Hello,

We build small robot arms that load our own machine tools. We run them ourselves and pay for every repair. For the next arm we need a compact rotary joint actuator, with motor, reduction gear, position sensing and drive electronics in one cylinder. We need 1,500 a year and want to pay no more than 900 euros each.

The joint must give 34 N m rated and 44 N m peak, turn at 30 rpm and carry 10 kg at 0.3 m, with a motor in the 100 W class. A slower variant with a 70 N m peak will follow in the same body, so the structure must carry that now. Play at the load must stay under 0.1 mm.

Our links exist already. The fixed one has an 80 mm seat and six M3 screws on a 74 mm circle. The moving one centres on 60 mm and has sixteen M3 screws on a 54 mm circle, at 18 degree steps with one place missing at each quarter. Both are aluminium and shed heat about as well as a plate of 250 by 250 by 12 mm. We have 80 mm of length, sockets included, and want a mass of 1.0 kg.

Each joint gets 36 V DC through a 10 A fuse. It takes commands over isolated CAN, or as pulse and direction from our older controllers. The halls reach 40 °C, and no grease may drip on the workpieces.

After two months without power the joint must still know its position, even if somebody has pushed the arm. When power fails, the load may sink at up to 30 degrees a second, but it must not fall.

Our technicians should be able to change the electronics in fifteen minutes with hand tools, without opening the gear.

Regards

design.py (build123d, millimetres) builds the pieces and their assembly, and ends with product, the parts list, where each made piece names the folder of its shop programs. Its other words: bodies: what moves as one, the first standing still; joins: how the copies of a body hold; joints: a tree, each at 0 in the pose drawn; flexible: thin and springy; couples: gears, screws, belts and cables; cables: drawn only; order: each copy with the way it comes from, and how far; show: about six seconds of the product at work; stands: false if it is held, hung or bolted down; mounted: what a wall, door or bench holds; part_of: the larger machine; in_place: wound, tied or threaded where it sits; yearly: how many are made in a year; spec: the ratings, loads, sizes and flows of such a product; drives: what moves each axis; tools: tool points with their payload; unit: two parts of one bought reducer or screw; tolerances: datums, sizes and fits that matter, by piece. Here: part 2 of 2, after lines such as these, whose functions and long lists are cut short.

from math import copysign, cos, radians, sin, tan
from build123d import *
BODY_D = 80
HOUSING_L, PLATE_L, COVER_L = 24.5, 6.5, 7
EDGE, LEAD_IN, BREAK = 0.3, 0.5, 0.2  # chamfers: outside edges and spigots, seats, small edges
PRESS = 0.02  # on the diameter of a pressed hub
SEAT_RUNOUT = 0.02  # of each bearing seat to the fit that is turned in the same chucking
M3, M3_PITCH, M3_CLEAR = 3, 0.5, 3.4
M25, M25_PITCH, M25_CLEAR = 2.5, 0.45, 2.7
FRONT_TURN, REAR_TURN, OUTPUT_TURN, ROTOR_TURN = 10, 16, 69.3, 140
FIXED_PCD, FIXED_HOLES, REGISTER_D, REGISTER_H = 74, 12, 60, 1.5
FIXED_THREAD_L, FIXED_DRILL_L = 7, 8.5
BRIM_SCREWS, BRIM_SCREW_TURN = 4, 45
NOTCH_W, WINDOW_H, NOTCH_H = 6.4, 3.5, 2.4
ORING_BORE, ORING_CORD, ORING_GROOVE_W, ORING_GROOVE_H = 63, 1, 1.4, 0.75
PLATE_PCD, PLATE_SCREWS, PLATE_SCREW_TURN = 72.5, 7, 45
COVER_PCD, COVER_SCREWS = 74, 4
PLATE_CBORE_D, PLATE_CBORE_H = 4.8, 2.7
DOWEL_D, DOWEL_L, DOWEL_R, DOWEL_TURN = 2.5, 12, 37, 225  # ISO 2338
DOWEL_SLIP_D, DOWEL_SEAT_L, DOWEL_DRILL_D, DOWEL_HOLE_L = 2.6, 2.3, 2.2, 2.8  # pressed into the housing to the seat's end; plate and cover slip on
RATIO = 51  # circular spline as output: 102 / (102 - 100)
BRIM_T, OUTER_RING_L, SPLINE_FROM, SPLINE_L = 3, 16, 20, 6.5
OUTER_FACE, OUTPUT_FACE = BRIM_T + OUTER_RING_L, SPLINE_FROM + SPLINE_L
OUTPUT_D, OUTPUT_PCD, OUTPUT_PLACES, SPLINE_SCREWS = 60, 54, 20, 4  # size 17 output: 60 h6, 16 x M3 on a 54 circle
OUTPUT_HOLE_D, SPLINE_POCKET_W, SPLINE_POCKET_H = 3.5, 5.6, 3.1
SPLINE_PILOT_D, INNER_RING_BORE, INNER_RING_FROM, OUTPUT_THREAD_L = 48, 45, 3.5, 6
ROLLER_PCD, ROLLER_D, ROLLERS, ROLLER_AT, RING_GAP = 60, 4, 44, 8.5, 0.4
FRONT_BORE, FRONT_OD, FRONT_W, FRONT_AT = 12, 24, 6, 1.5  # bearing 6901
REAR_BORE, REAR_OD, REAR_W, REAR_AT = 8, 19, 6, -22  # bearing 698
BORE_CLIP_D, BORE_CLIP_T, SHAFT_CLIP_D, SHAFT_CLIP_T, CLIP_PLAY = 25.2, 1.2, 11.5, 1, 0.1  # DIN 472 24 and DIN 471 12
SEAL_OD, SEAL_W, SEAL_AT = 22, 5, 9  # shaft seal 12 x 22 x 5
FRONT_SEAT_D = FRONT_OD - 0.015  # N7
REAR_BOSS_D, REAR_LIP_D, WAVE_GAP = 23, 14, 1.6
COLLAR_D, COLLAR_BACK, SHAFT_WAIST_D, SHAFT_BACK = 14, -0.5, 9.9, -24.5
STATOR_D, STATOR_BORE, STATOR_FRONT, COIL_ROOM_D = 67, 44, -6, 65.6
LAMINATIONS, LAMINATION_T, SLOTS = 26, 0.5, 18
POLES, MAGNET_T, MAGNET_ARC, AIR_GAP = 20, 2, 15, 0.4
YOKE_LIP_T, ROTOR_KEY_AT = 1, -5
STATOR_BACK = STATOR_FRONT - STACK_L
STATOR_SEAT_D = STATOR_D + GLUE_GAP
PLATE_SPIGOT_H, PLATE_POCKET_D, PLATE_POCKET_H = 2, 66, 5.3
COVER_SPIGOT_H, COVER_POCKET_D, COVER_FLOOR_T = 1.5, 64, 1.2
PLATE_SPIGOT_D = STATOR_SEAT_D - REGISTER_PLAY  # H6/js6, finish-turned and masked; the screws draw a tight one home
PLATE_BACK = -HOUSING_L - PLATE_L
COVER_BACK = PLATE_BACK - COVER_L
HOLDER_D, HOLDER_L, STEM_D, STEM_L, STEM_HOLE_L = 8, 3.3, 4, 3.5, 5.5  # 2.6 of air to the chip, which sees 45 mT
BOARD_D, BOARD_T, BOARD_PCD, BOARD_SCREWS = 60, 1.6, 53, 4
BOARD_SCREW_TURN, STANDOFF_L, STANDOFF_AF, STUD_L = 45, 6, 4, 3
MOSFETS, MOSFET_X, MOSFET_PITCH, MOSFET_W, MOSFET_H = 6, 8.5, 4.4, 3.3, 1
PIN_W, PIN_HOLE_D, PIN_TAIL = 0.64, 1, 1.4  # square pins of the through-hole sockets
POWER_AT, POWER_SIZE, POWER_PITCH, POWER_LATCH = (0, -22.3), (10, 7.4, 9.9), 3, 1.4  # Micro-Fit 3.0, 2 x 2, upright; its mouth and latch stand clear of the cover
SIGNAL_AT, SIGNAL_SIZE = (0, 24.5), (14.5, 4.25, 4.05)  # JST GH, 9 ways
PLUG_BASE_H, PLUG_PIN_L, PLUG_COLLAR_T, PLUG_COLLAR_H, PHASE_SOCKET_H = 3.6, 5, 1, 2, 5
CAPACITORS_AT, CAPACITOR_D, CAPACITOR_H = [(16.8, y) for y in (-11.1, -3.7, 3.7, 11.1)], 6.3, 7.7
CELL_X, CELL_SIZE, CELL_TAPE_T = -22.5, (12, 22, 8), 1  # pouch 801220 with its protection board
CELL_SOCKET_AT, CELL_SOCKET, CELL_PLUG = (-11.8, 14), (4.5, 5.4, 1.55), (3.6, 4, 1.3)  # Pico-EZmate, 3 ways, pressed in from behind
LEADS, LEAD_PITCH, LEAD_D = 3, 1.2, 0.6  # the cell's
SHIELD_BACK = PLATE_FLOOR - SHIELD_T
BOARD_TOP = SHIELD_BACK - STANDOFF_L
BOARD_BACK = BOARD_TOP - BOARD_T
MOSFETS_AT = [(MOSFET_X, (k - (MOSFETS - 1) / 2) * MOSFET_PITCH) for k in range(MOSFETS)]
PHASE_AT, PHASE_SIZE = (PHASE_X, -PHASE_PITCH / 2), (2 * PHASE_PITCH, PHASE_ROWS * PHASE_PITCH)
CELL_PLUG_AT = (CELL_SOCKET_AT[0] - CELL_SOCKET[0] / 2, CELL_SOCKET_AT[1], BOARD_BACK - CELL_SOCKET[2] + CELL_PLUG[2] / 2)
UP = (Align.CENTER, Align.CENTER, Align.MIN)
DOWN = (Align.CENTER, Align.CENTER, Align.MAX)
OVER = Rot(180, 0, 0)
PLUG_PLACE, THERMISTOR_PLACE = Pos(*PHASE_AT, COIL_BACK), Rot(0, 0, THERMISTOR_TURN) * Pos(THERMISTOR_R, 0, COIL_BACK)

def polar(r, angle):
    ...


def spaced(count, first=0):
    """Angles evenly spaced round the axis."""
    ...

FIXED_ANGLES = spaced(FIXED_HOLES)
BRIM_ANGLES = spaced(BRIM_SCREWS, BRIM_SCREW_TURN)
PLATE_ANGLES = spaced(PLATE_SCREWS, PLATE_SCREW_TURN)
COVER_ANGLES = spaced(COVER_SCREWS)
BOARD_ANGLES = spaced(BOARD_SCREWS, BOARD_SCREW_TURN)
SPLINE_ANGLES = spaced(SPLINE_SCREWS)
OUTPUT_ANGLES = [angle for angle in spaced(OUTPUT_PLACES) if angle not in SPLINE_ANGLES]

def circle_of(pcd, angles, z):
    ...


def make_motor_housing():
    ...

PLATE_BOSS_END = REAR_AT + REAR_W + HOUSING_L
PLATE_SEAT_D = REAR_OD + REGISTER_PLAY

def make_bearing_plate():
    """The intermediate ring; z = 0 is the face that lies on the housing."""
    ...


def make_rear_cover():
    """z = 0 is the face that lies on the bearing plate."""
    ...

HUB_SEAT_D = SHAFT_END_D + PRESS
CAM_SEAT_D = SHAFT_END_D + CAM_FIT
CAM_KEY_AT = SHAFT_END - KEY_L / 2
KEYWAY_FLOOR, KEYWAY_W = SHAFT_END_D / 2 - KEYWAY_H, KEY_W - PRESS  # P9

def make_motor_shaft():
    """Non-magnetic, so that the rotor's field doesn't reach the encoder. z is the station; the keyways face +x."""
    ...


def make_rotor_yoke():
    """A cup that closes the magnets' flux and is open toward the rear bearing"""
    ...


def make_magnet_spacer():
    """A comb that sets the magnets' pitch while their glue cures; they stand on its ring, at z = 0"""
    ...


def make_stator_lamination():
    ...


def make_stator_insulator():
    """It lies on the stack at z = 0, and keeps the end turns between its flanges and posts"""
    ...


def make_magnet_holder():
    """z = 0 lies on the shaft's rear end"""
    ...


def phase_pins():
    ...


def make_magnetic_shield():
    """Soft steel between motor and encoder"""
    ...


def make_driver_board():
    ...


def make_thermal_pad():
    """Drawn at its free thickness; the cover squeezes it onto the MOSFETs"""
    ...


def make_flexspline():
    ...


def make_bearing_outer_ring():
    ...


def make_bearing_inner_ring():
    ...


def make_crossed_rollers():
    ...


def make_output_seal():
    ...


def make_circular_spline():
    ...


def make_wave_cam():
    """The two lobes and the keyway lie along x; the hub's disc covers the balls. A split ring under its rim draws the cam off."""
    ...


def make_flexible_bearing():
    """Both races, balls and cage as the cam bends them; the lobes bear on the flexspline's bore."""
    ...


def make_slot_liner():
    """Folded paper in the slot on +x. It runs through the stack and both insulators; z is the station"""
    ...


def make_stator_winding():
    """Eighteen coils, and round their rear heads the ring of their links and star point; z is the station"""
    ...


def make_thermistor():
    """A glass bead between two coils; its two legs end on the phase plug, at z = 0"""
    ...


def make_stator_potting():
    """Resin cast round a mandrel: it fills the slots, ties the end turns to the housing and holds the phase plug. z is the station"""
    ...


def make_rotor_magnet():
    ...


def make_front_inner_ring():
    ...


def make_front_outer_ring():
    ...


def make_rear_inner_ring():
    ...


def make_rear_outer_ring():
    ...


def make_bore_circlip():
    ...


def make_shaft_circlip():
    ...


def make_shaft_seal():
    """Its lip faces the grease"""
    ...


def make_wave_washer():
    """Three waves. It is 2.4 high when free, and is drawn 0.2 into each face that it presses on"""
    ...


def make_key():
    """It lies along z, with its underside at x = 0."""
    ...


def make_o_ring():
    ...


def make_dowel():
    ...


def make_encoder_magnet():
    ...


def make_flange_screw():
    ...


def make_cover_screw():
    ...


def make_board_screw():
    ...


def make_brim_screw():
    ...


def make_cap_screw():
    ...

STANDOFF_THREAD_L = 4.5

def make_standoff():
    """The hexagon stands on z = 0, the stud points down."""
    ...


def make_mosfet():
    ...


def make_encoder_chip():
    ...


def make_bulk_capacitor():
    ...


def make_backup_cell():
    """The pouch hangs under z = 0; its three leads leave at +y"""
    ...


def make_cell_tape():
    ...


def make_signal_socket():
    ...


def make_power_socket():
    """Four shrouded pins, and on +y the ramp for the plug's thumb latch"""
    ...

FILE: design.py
def make_phase_socket():
    with BuildPart() as socket:
        Box(*PHASE_SIZE, PHASE_SOCKET_H, align=UP)
        with Locations((0, 0, 1)), phase_pins():
            Box(PIN_W - 2 * PRESS, PIN_W - 2 * PRESS, PHASE_SOCKET_H, align=UP, mode=Mode.SUBTRACT)
        chamfer(socket.faces().sort_by(Axis.Z)[-1].inner_wires().edges(), LEAD_IN)
        with phase_pins():
            Box(PIN_W, PIN_W, BOARD_T + PIN_TAIL, align=DOWN)
    return socket.part


def make_phase_plug():
    """Coil ends and thermistor are soldered to its feet, at z = 0. The potting mould holds it true to the dowel"""
    with BuildPart() as plug:
        Box(*PHASE_SIZE, PLUG_BASE_H, align=DOWN)
        with phase_pins():
            Box(PIN_W, PIN_W, PLUG_BASE_H + PLUG_PIN_L, align=DOWN)
        chamfer(plug.edges().group_by(Axis.Z)[0], BREAK)
    return plug.part


def cell_plug_outline(x, z, tight=0):
    """The sketch of the cell's plug, whose leads enter at x: two cut corners key it."""
    with BuildSketch(Plane.XY.offset(z)) as sketch:
        with Locations((x, 0)):
            Rectangle(CELL_PLUG[0], CELL_PLUG[1] - tight, align=(Align.MIN, Align.CENTER))
        chamfer(sketch.vertices().group_by(Axis.X)[-1], LEAD_IN)
    return sketch.sketch


def make_cell_socket():
    with BuildPart() as socket:
        Box(*CELL_SOCKET, align=DOWN)
        extrude(cell_plug_outline(-CELL_SOCKET[0] / 2, -CELL_SOCKET[2], 2 * PRESS), amount=CELL_PLUG[2], mode=Mode.SUBTRACT)
    return socket.part


def make_cell_plug():
    with BuildPart() as plug:
        extrude(cell_plug_outline(0, 0), amount=CELL_PLUG[2] / 2, both=True)
    return plug.part


# ---------------------------------------------------------------- assembly

AXIS = Location(Plane(origin=(0, 0, BODY_D / 2), x_dir=(0, 0, 1), z_dir=(1, 0, 0)))
FRONT, REAR, OUTPUT, ROTOR = (AXIS * Rot(0, 0, turn) for turn in (FRONT_TURN, REAR_TURN, OUTPUT_TURN, ROTOR_TURN))

if __name__ == "__main__":
    lamination, insulator, magnet, key, o_ring = make_stator_lamination(), make_stator_insulator(), make_rotor_magnet(), make_key(), make_o_ring()
    flange_screw, cover_screw, board_screw = make_flange_screw(), make_cover_screw(), make_board_screw()
    brim_screw, cap_screw, standoff = make_brim_screw(), make_cap_screw(), make_standoff()
    mosfet, capacitor, liner = make_mosfet(), make_bulk_capacitor(), make_slot_liner()
    assembly = Compound(children=[
        FRONT * make_motor_housing(),  # Motor housing-1
        REAR * Pos(0, 0, -HOUSING_L) * make_bearing_plate(),  # Bearing plate-1
        REAR * Pos(0, 0, PLATE_BACK) * make_rear_cover(),  # Rear cover-1
        REAR * Pos(*polar(DOWEL_R, DOWEL_TURN), DOWEL_SEAT_L - HOUSING_L - DOWEL_L) * make_dowel(),  # Dowel-1
        *[REAR * Pos(p) * OVER * cap_screw for p in circle_of(PLATE_PCD, PLATE_ANGLES, PLATE_BACK + PLATE_CBORE_H)],  # Plate screw
        *[REAR * Pos(p) * OVER * cover_screw for p in circle_of(COVER_PCD, COVER_ANGLES, COVER_BACK + NOTCH_H)],  # Cover screw
        *[REAR * Pos(0, 0, STATOR_BACK + k * LAMINATION_T) * lamination for k in range(LAMINATIONS)],  # Stator lamination
        REAR * Pos(0, 0, STATOR_FRONT) * insulator,  # Stator insulator-1
        REAR * Pos(0, 0, STATOR_BACK) * OVER * insulator,  # Stator insulator-2
        *[REAR * Rot(0, 0, angle) * liner for angle in spaced(SLOTS)],  # Slot liner
        REAR * make_stator_winding(),  # Stator winding-1
        REAR * THERMISTOR_PLACE * make_thermistor(),  # Thermistor-1
        REAR * PLUG_PLACE * make_phase_plug(),  # Phase plug-1
        REAR * make_stator_potting(),  # Stator potting-1
        ROTOR * make_motor_shaft(),  # Motor shaft-1
        ROTOR * make_rotor_yoke(),  # Rotor yoke-1
        ROTOR * Pos(0, 0, STATOR_BACK) * make_magnet_spacer(),  # Magnet spacer-1
        *[ROTOR * Rot(0, 0, angle) * Pos(0, 0, STATOR_BACK) * magnet for angle in spaced(POLES)],  # Rotor magnet
        *[ROTOR * Pos(KEYWAY_FLOOR, 0, z) * key for z in (ROTOR_KEY_AT, CAM_KEY_AT)],  # Key
        ROTOR * Pos(0, 0, FRONT_AT) * make_front_inner_ring(),  # Front bearing inner ring-1
        FRONT * Pos(0, 0, FRONT_AT) * make_front_outer_ring(),  # Front bearing outer ring-1
        ROTOR * Pos(0, 0, REAR_AT) * make_rear_inner_ring(),  # Rear bearing inner ring-1
        REAR * Pos(0, 0, REAR_AT) * make_rear_outer_ring(),  # Rear bearing outer ring-1
        FRONT * Pos(0, 0, FRONT_AT - BORE_CLIP_T) * make_bore_circlip(),  # Bore circlip-1
        ROTOR * Pos(0, 0, FRONT_AT + FRONT_W) * make_shaft_circlip(),  # Shaft circlip-1
        FRONT * Pos(0, 0, SEAL_AT) * make_shaft_seal(),  # Shaft seal-1
        REAR * Pos(0, 0, REAR_AT - WAVE_GAP) * make_wave_washer(),  # Wave washer-1
        *[FRONT * Pos(0, 0, z) * o_ring for z in (-ORING_GROOVE_H / 2, BRIM_T + ORING_GROOVE_H / 2)],  # O-ring
        FRONT * make_flexspline(),  # Flexspline-1
        FRONT * make_bearing_outer_ring(),  # Output bearing outer ring-1
        FRONT * make_crossed_rollers(),  # Crossed rollers-1
        FRONT * make_output_seal(),  # Output seal-1
        OUTPUT * make_bearing_inner_ring(),  # Output bearing inner ring-1
        OUTPUT * make_circular_spline(),  # Circular spline-1
        ROTOR * make_wave_cam(),  # Wave cam-1
        ROTOR * make_flexible_bearing(),  # Flexible bearing-1
        *[FRONT * Pos(p) * OVER * brim_screw for p in circle_of(FIXED_PCD, BRIM_ANGLES, 0)],  # Brim screw
        *[FRONT * Pos(p) * flange_screw for p in circle_of(FIXED_PCD, FIXED_ANGLES[1::2], OUTER_FACE)],  # Flange screw
        *[OUTPUT * Pos(p) * cap_screw for p in circle_of(OUTPUT_PCD, SPLINE_ANGLES, OUTPUT_FACE - SPLINE_POCKET_H)],  # Spline screw
        ROTOR * Pos(0, 0, SHAFT_BACK) * make_magnet_holder(),  # Magnet holder-1
        ROTOR * Pos(0, 0, SHAFT_BACK - HOLDER_L) * make_encoder_magnet(),  # Encoder magnet-1
        REAR * Pos(0, 0, SHIELD_BACK) * make_magnetic_shield(),  # Magnetic shield-1
        *[REAR * Pos(p) * OVER * standoff for p in circle_of(BOARD_PCD, BOARD_ANGLES, SHIELD_BACK)],  # Standoff
        REAR * Pos(0, 0, BOARD_BACK) * make_driver_board(),  # Driver board-1
        *[REAR * Pos(p) * OVER * board_screw for p in circle_of(BOARD_PCD, BOARD_ANGLES, BOARD_BACK)],  # Board screw
        REAR * Pos(0, 0, BOARD_TOP) * make_encoder_chip(),  # Encoder chip-1
        *[REAR * Pos(*p, BOARD_TOP) * capacitor for p in CAPACITORS_AT],  # Bulk capacitor
        *[REAR * Pos(*p, BOARD_BACK) * mosfet for p in MOSFETS_AT],  # MOSFET
        REAR * Pos(*POWER_AT, BOARD_BACK) * make_power_socket(),  # Power socket-1
        REAR * Pos(*SIGNAL_AT, BOARD_BACK) * make_signal_socket(),  # Signal socket-1
        REAR * Pos(*PHASE_AT, BOARD_TOP) * make_phase_socket(),  # Phase socket-1
        REAR * Pos(*CELL_SOCKET_AT, BOARD_BACK) * make_cell_socket(),  # Cell socket-1
        REAR * Pos(CELL_PLUG_AT) * make_cell_plug(),  # Cell plug-1
        REAR * Pos(CELL_X, 0, SHIELD_BACK) * make_cell_tape(),  # Cell tape-1
        REAR * Pos(CELL_X, 0, SHIELD_BACK - CELL_TAPE_T) * make_backup_cell(),  # Backup cell-1
        REAR * Pos(MOSFET_X, 0, COVER_BACK + COVER_FLOOR_T) * make_thermal_pad(),  # Thermal pad-1
    ])


def copies(name, count):
    return [f"{name}-{k + 1}" for k in range(count)]


def spot(frame, x, y, z):
    """A point of a frame on the axis, in the product's coordinates."""
    return list((frame * Pos(x, y, z)).position)


def way(frame, x, y, z):
    return list((frame * Pos(x, y, z)).position - frame.position)


def female(d, pitch, points, depth):
    return [{"male": False, "d": d, "pitch": pitch, "from": list(p), "to": [p[0], p[1], p[2] + depth]} for p in points]


def cell_lead(k):
    """From the cell's end round a quarter turn, over the board's back, into its plug."""
    x, y, z = CELL_PLUG_AT
    y, end = y + (k - (LEADS - 1) / 2) * LEAD_PITCH, CELL_SIZE[1] / 2
    path = [(CELL_X - (y - end) * cos(radians(t)), end + (y - end) * sin(radians(t)), t) for t in (0, 45, 90)] + [(x, y, 90)]
    return {"d": LEAD_D, "finish": ("red", "black", "white")[k] + " rubber",
            "through": [["frame", spot(REAR, u, v, z), way(REAR, sin(radians(t)), cos(radians(t)), 0)] for u, v, t in path]}


GOLD, STEEL, BLACK = "#d9a866 anodised aluminium", "polished steel", "blackened steel"
GEAR_UNIT = "strain wave reducer size 17, 50:1, hat type, with crossed roller bearing"
AHEAD, BEHIND = [1, 0, 0], [-1, 0, 0]
CENTRE = [0, 0, BODY_D / 2]
SPIGOT_SKIN = [PLATE_SPIGOT_D / 2, 0, PLATE_SPIGOT_H / 2]
STACK, LINERS, MAGNETS = copies("Stator lamination", LAMINATIONS), copies("Slot liner", SLOTS), copies("Rotor magnet", POLES)
BOARD_TOP_PARTS = ["Encoder chip-1", "Phase socket-1", *copies("Bulk capacitor", len(CAPACITORS_AT))]
BOARD_BACK_PARTS = ["Power socket-1", "Signal socket-1", "Cell socket-1", *copies("MOSFET", MOSFETS)]

product = {
    "name": "Strain wave joint actuator, 80 mm, 50:1",
    "yearly": 1500,
    "pieces": {
        "Motor housing": {"folder": "motor_housing", "material": "aluminium 6061-T6", "finish": GOLD},
        "Bearing plate": {"folder": "bearing_plate", "material": "aluminium 6061-T6", "finish": GOLD},
        "Rear cover": {"folder": "rear_cover", "material": "aluminium 6061-T6", "finish": GOLD},
        "Motor shaft": {"folder": "motor_shaft", "material": "stainless steel 303", "finish": STEEL},
        "Rotor yoke": {"folder": "rotor_yoke", "material": "free-cutting steel 11SMnPb30", "finish": BLACK},
        "Stator lamination": {"folder": "stator_lamination", "material": "electrical steel M400-50A", "finish": "steel"},
        "Stator insulator": {"folder": "stator_insulator", "material": "PA6 V0", "finish": "white plastic"},
        "Magnet spacer": {"folder": "magnet_spacer", "material": "PA6 V0", "finish": "white plastic"},
        "Magnet holder": {"folder": "magnet_holder", "material": "brass C360", "finish": "brass"},
        "Magnetic shield": {"folder": "magnetic_shield", "material": "steel DC01", "finish": "zinc steel"},
        "Driver board": {"folder": "driver_board", "material": "FR4", "finish": "green plastic"},
        "Thermal pad": {"folder": "thermal_pad", "material": "silicone", "finish": "light blue rubber"},  # ceramic-filled, 3 W/m K
        # the gear unit comes assembled, with its seal and its brim and spline screws; it is listed in parts
        "Flexspline": {"bought": GEAR_UNIT, "material": "steel", "finish": STEEL, "grams": 58},
        "Output bearing outer ring": {"bought": GEAR_UNIT, "material": "steel", "finish": STEEL, "grams": 205,
                                      "threads": female(M3, M3_PITCH, circle_of(FIXED_PCD, BRIM_ANGLES, BRIM_T), FIXED_THREAD_L)},
        "Output bearing inner ring": {"bought": GEAR_UNIT, "material": "steel", "finish": STEEL, "grams": 130,
                                      "threads": female(M25, M25_PITCH, circle_of(OUTPUT_PCD, SPLINE_ANGLES, SPLINE_FROM), -OUTPUT_THREAD_L)
                                      + female(M3, M3_PITCH, circle_of(OUTPUT_PCD, OUTPUT_ANGLES, SPLINE_FROM), -OUTPUT_THREAD_L)},
        "Crossed rollers": {"bought": GEAR_UNIT, "material": "steel", "finish": STEEL, "grams": 17},
        "Output seal": {"bought": "lip seal 60 x 68 x 4.5, FKM", "material": "rubber FKM", "finish": "#4a3426 rubber", "grams": 4},
        "Circular spline": {"bought": GEAR_UNIT, "material": "steel", "finish": STEEL, "grams": 55},
        "Wave cam": {"bought": GEAR_UNIT, "material": "steel", "finish": STEEL, "grams": 35},
        "Flexible bearing": {"bought": GEAR_UNIT, "material": "steel", "finish": STEEL, "grams": 17},
        # only wire, paper and resin are bought: the maker lines, winds and pots the stack
        "Stator winding": {"bought": "enamelled copper wire 0.475, class F: three-phase brushless motor winding 36 V 100 W", "material": "copper", "finish": "copper", "grams": 64},
        "Slot liner": {"bought": "aramid slot paper 0.2, class H", "material": "card", "finish": "#e8dcc0 plastic", "grams": 0.08},
        "Stator potting": {"bought": "epoxy potting resin, 1 W/m K, class F", "material": "resin", "finish": "black plastic", "grams": 24},
        "Thermistor": {"bought": "glass bead NTC thermistor 10 k, to 200 C, with sleeved legs", "material": "glass", "finish": "orange plastic", "grams": 0.02},
        "Rotor magnet": {"bought": "NdFeB N42SH arc magnet 39.2 x 43.2 x 13, 15 degrees", "material": "steel", "finish": "nickel", "grams": 1.05},
        "Encoder magnet": {"bought": "MAGNET 6x2.5", "finish": "nickel"},  # magnetised across its diameter
        "Front bearing inner ring": {"bought": "BEARING 6901"},
        "Front bearing outer ring": {"bought": "BEARING 6901"},
        "Rear bearing inner ring": {"bought": "BEARING 698"},
        "Rear bearing outer ring": {"bought": "BEARING 698"},
        "Bore circlip": {"bought": "circlip DIN 472 24 x 1.2", "material": "spring steel", "finish": BLACK, "grams": 1.5, "flexible": True},
        "Shaft circlip": {"bought": "circlip DIN 471 12 x 1", "material": "spring steel", "finish": BLACK, "grams": 0.5, "flexible": True},
        "Shaft seal": {"bought": "shaft seal 12 x 22 x 5, NBR", "material": "rubber NBR", "finish": "black rubber", "grams": 2},
        "Wave washer": {"bought": "wave spring washer for a 19 mm bearing, 2.4 free, 35 N at 1.6", "material": "spring steel", "finish": BLACK, "grams": 0.2, "flexible": True},
        "Key": {"bought": "parallel key DIN 6885 A 3 x 3 x 8", "material": "steel", "finish": "steel", "grams": 0.5},
        "O-ring": {"bought": "ORING 63x1", "material": "rubber NBR"},
        "Dowel": {"bought": "ISO2338 2.5x12"},
        # every screw and standoff is set with medium thread locker, which has no join of its own
        "Flange screw": {"bought": "ISO7045 M3x25", "finish": BLACK},
        "Brim screw": {"bought": "ISO4762 M3x8", "finish": BLACK},
        "Spline screw": {"bought": "ISO4762 M2.5x8", "finish": BLACK},
        "Plate screw": {"bought": "ISO4762 M2.5x8", "finish": BLACK},
        "Cover screw": {"bought": "ISO7045 M2.5x10", "finish": "stainless steel"},
        "Board screw": {"bought": "ISO7045 M2.5x5", "finish": "stainless steel"},
        "Standoff": {"bought": "hexagon standoff M2.5 x 6, male and female", "material": "brass", "finish": "brass", "grams": 0.7,
                     "threads": [{"male": True, "d": M25, "pitch": M25_PITCH, "from": [0, 0, 0], "to": [0, 0, -STUD_L]},
                                 *female(M25, M25_PITCH, [(0, 0, STANDOFF_L)], -STANDOFF_THREAD_L)]},
        "Encoder chip": {"bought": "TLE5012B angle sensor, 15 bits, 3.3 V", "material": "plastic", "finish": "black plastic", "grams": 0.1},
        "Bulk capacitor": {"bought": "hybrid polymer capacitor EEH-ZA1J220XP, 22 uF 63 V, 1.5 A of ripple at 105 C, 6.3 x 7.7", "material": "aluminium", "finish": "aluminium", "grams": 0.4},
        "Backup cell": {"bought": "high-temperature lithium polymer cell 801220, 3.7 V 150 mAh, to 85 C, with protection board and thermistor", "material": "aluminium", "finish": "aluminium", "grams": 3.6},
        "Cell tape": {"bought": "double-sided foam tape 12 x 22 x 1, to 120 C", "material": "foam", "finish": "grey rubber", "grams": 0.1},
        "MOSFET": {"bought": "MOSFET CSD18543Q3A 60 V 12 A", "material": "plastic", "finish": "black plastic", "grams": 0.03},
        "Power socket": {"bought": "latching power socket Micro-Fit 3.0 43045-0412, 4 ways, 7 A each", "material": "PA6", "finish": "black plastic", "grams": 0.9},
        "Signal socket": {"bought": "signal socket JST GH BM09B, 9 ways", "material": "PA6", "finish": "white plastic", "grams": 0.3},
        "Phase socket": {"bought": "socket strip 2 x 7, pitch 2.54, 5 high, gold, 3 A each", "material": "PA6", "finish": "black plastic", "grams": 0.7},
        "Phase plug": {"bought": "pin strip plug 2 x 7, pitch 2.54, gold, 3 A each", "material": "PA6", "finish": "black plastic", "grams": 0.8},
        "Cell socket": {"bought": "socket Pico-EZmate 78171, 3 ways", "material": "PA6", "finish": "black plastic", "grams": 0.05},
        "Cell plug": {"bought": "keyed plug Pico-EZmate 78172, 3 ways", "material": "PA6", "finish": "black plastic", "grams": 0.03},
    },
    "bodies": {
        "frame": ["Motor housing-1"],
        "output": ["Circular spline-1", "Output bearing inner ring-1", *copies("Spline screw", SPLINE_SCREWS)],
        "rotor": ["Motor shaft-1", "Rotor yoke-1", "Magnet spacer-1", *MAGNETS, *copies("Key", 2), "Front bearing inner ring-1", "Rear bearing inner ring-1",
                  "Shaft circlip-1", "Wave cam-1", "Flexible bearing-1", "Magnet holder-1", "Encoder magnet-1"],
    },
    "joins": [
        *[[a, b, "glue"] for a, b in zip(STACK, STACK[1:])],  # baked bonding varnish
        *[[sheet, "Motor housing-1", "glue"] for sheet in STACK],  # epoxy, cured hot, so that the seat stays tight when warm
        *[[part, "Stator potting-1", "glue"] for part in ("Motor housing-1", "Stator winding-1", "Thermistor-1", "Phase plug-1", *LINERS)],
        *[[part, "Phase plug-1", "solder"] for part in ("Stator winding-1", "Thermistor-1")],
        *[[part, "Rotor yoke-1", "glue"] for part in ("Magnet spacer-1", *MAGNETS)],
        ["Rotor yoke-1", "Motor shaft-1", "press"],
        ["Wave cam-1", "Motor shaft-1", "press"],  # it takes the gear's thrust, with a removable retaining compound; drawn on by the shaft's M3 thread
        *[[name, "Motor shaft-1", "press"] for name in copies("Key", 2)],
        ["Front bearing inner ring-1", "Motor shaft-1", "press"],
        ["Rear bearing inner ring-1", "Motor shaft-1", "press"],
        ["Front bearing outer ring-1", "Motor housing-1", "press"],
        ["Bore circlip-1", "Motor housing-1", "snap"],
        ["Shaft circlip-1", "Motor shaft-1", "snap"],
        ["Shaft seal-1", "Motor housing-1", "press"],
        ["Output seal-1", "Output bearing outer ring-1", "press"],
        ["Dowel-1", "Motor housing-1", "press"],
        ["Magnet holder-1", "Motor shaft-1", "glue"],
        ["Encoder magnet-1", "Magnet holder-1", "glue"],
        *[[part, "Driver board-1", "solder"] for part in BOARD_TOP_PARTS + BOARD_BACK_PARTS],
        ["Phase plug-1", "Phase socket-1", "press"],  # by its contacts; the board's screws keep it mated
        ["Cell plug-1", "Cell socket-1", "press"],  # it clicks in, and is lifted out by hand
        *[["Cell tape-1", part, "glue"] for part in ("Backup cell-1", "Magnetic shield-1")],
        ["Thermal pad-1", "Rear cover-1", "glue"],  # by its self-adhesive face
    ],
    "joints": [
        {"name": "output", "type": "hinge", "on": "frame", "moves": "output", "at": [ROLLER_AT, 0, BODY_D / 2], "axis": AHEAD},
        {"name": "motor", "type": "hinge", "on": "frame", "moves": "rotor", "at": CENTRE, "axis": AHEAD},
    ],
    "couples": [{"follows": "motor", "drive": "output", "ratio": RATIO, "between": ["Flexible bearing-1", "Circular spline-1"], "unit": True}],
    # 51 x 0.7 x 0.95 N m of the motor (5.3 A) gives 34 N m, and 1.23 N m (6.9 A) gives 44; 1530 rpm gives 30 rpm.
    # At 34 N m the copper loses 27 W cold and 38 W at 85 C. Paper and potting take that to the housing at 0.3 K/W, and body and link shed it at 0.9 K/W: 85 C in air of 40 C.
    # The link is taken as the usual rating plate, aluminium 250 x 250 x 12. The gear's own loss leaves 22 N m for good at 30 rpm, which is the motor's 100 W; 34 N m at 30 rpm is for minutes.
    # Holding the payload takes 13 W at most. The driver turns the current down from 85 C at the winding's thermistor, and trips at 100 C.
    "drives": [{"joint": "output", "by": ["Stator winding-1", "Rotor yoke-1"], "rated": 34, "peak": 44, "speed": 180, "brake": False}],
    # the joint has no link of its own; 10 kg at 0.3 m takes 29 N m, and leaves 15 N m of the peak for speeding up
    "tools": [{"on": "Circular spline-1", "at": [OUTPUT_FACE, 0, BODY_D / 2], "payload_kg": 10}],
    # Supply: 24 to 36 V (full speed needs 36): 3.5 A at the motor's 100 W, 5.3 A at 34 N m and 30 rpm together, 7.2 A at peak, so the feed is rated 8 A. It reaches the power socket (two ways a pole, 14 A), then a 10 A fuse.
    # The stop button opens the contactor in that feed. On the joint's side of it the controller has a shunt regulator, 41 V and 100 W, for the 55 W that a sinking payload returns.
    # Motor rail: the fused supply, to six 60 V MOSFETs and their gate driver, and by four pins a phase (12 A) to the winding. Four 63 V capacitors (88 uF, 6 A) and two ceramics carry 3.3 A of ripple, 4.3 A at peak; the suppressor holds 54 V at 7 A.
    # Dynamic brake: three more MOSFETs short the winding whenever the bridge is off (stop, lost supply, a trip, or over 43 V). The energy goes into the copper, and the payload sinks at 15 degrees a second. It is no holding brake.
    # 5 V, 0.6 A, from a step-down converter: the isolated CAN transceiver, which makes its own bus-side supply, the cell's charger (50 mA, cut off by the cell's thermistor at 60 C) and the 3.3 V regulator.
    # 3.3 V, 0.25 A: encoder chip (on the board, facing the shaft's magnet), optocouplers, the winding's thermistor (by two pins of the phase plug) and the controller.
    # Backup, 2.8 V, 0.07 mA, from the cell by its three leads: the controller and the two magnetic latches that wake it to count turns, for three months.
    # Signal socket: pulse, direction, alarm, zero, common and CAN, all isolated. There is no fan.
    "cables": [cell_lead(k) for k in range(LEADS)],
    "order": [
        {"put": ["Motor housing-1"]},
        {"put": ["Dowel-1"], "from": BEHIND, "travel": 15},
        {"group": "stator", "steps": [
            {"put": STACK[:1]},
            *[{"put": [sheet], "from": AHEAD, "travel": 10} for sheet in STACK[1:]],
            {"put": ["Stator insulator-1"], "from": AHEAD, "travel": 10},
            {"put": ["Stator insulator-2"], "from": BEHIND, "travel": 10},
            {"put": LINERS, "from": AHEAD, "travel": 20},
            {"put": ["Stator winding-1"], "in_place": "wound"},
            {"put": ["Thermistor-1"], "from": BEHIND, "travel": 10},
            {"put": ["Phase plug-1"], "from": BEHIND, "travel": 10}]},
        {"put": ["@stator"], "from": BEHIND, "travel": 35},
        {"put": ["Stator potting-1"], "in_place": "poured"},
        {"put": ["Front bearing outer ring-1", "Front bearing inner ring-1"], "from": BEHIND, "travel": 45},
        {"put": ["Bore circlip-1"], "from": BEHIND, "travel": 40},
        {"group": "magnet wheel", "steps": [
            {"put": ["Rotor yoke-1"]},
            {"put": ["Magnet spacer-1"], "from": AHEAD, "travel": 25},
            {"put": MAGNETS, "from": AHEAD, "travel": 20}]},
        {"group": "rotor", "steps": [
            {"put": ["Motor shaft-1"]},
            {"put": ["Key-1"], "from": way(ROTOR, 1, 0, 0), "travel": 10},
            {"put": ["@magnet wheel"], "from": BEHIND, "travel": 30},
            {"put": ["Rear bearing inner ring-1", "Rear bearing outer ring-1"], "from": BEHIND, "travel": 15}]},
        {"put": ["@rotor"], "from": BEHIND, "travel": 55},
        {"put": ["Shaft circlip-1"], "from": AHEAD, "travel": 20},
        {"put": ["Shaft seal-1"], "from": AHEAD, "travel": 20},
        {"group": "plate", "steps": [
            {"put": ["Bearing plate-1"]},
            {"put": ["Wave washer-1"], "from": AHEAD, "travel": 12}]},
        {"put": ["@plate"], "from": BEHIND, "travel": 20},
        {"put": copies("Plate screw", PLATE_SCREWS), "from": BEHIND, "travel": 20},
        {"put": ["O-ring-1"], "from": AHEAD, "travel": 30},
        {"group": "gear unit", "steps": [  # its own maker's work
            {"put": ["Output bearing outer ring-1", "Crossed rollers-1", "Output bearing inner ring-1"]},
            {"put": ["Output seal-1"], "from": AHEAD, "travel": 10},
            {"put": ["Circular spline-1"], "from": AHEAD, "travel": 10},
            {"put": copies("Spline screw", SPLINE_SCREWS), "from": AHEAD, "travel": 15},
            {"put": ["O-ring-2"], "from": BEHIND, "travel": 10},
            {"put": ["Flexspline-1"], "from": BEHIND, "travel": 30},
            {"put": copies("Brim screw", BRIM_SCREWS), "from": BEHIND, "travel": 15}]},
        {"put": ["@gear unit"], "from": AHEAD, "travel": 35},
        {"put": ["Key-2"], "from": AHEAD, "travel": 15},
        {"put": ["Wave cam-1", "Flexible bearing-1"], "from": AHEAD, "travel": 20},
        {"put": copies("Flange screw", FIXED_HOLES // 2), "from": AHEAD, "travel": 35},  # tightened while the cam turns, so that the gear centres on it
        {"put": ["Magnet holder-1"], "from": BEHIND, "travel": 15},
        {"put": ["Encoder magnet-1"], "from": BEHIND, "travel": 10},
        {"put": ["Magnetic shield-1"], "from": BEHIND, "travel": 15},
        {"put": copies("Standoff", BOARD_SCREWS), "from": BEHIND, "travel": 15},
        {"group": "driver", "steps": [
            {"put": ["Driver board-1"]},
            {"put": BOARD_TOP_PARTS, "from": AHEAD, "travel": 10},
            {"put": BOARD_BACK_PARTS, "from": BEHIND, "travel": 10}]},
        {"put": ["@driver"], "from": BEHIND, "travel": 20},
        {"put": copies("Board screw", BOARD_SCREWS), "from": BEHIND, "travel": 20},
        {"put": ["Cell tape-1"], "from": BEHIND, "travel": 20},
        {"put": ["Backup cell-1", "Cell plug-1"], "from": BEHIND, "travel": 20},
        {"group": "cover", "steps": [
            {"put": ["Rear cover-1"]},
            {"put": ["Thermal pad-1"], "from": AHEAD, "travel": 15}]},
        {"put": ["@cover"], "from": BEHIND, "travel": 25},
        {"put": copies("Cover screw", COVER_SCREWS), "from": BEHIND, "travel": 30},
    ],
    # the plate's spigot lines up the two bearing seats; the seats of cam and rotor stay tight over their whole bands
    "tolerances": {
        "Motor housing": {"features": [{"at": [STATOR_SEAT_D / 2, 0, PLATE_SPIGOT_H / 2 - HOUSING_L], "size": "H6"},
                                       {"at": [FRONT_SEAT_D / 2, 0, FRONT_AT + FRONT_W / 2], "position": SEAT_RUNOUT}]},
        "Bearing plate": {"datums": [[*polar(PLATE_PCD / 2, PLATE_SCREW_TURN / 2), 0], SPIGOT_SKIN, [*polar(DOWEL_R, DOWEL_TURN), -PLATE_L / 2]],
                          "features": [{"at": SPIGOT_SKIN, "size": "js6"},
                                       {"at": [PLATE_SEAT_D / 2, 0, PLATE_BOSS_END - REAR_W / 2], "position": SEAT_RUNOUT}]},
        "Motor shaft": {"datums": [[FRONT_BORE / 2, 0, FRONT_AT + FRONT_W / 2], [-(FRONT_BORE + COLLAR_D) / 4, 0, COLLAR_BACK]],
                        "features": [{"at": [-CAM_SEAT_D / 2, 0, CAM_KEY_AT], "size": "js5"},
                                     {"at": [-HUB_SEAT_D / 2, 0, ROTOR_KEY_AT], "size": "js6"}]},
    },
    "show": [
        {"move": {"output": 90}, "seconds": 0.8},
        {"move": {"output": -90}, "seconds": 1.6},
        {"move": {"output": 270}, "seconds": 2, "steady": True},
        {"move": {"output": 0}, "seconds": 2.4},
    ],
    "stands": False,
    "mounted": ["Output bearing outer ring-1"],
    "part_of": "robot arm",
    "spec": {
        "size": [None, BODY_D, BODY_D], "grams": 1000, "volts": 36, "watts": 100,
        "mates": [["Circular spline-1", f"PCD {OUTPUT_PCD}"], ["Output bearing outer ring-1", f"PCD {FIXED_PCD}"]],
        # the housing is shared with the 100:1 version, whose peak is 70 N m
        "loads": [{"joint": "output", "newton_metres": 70}],
    },
}
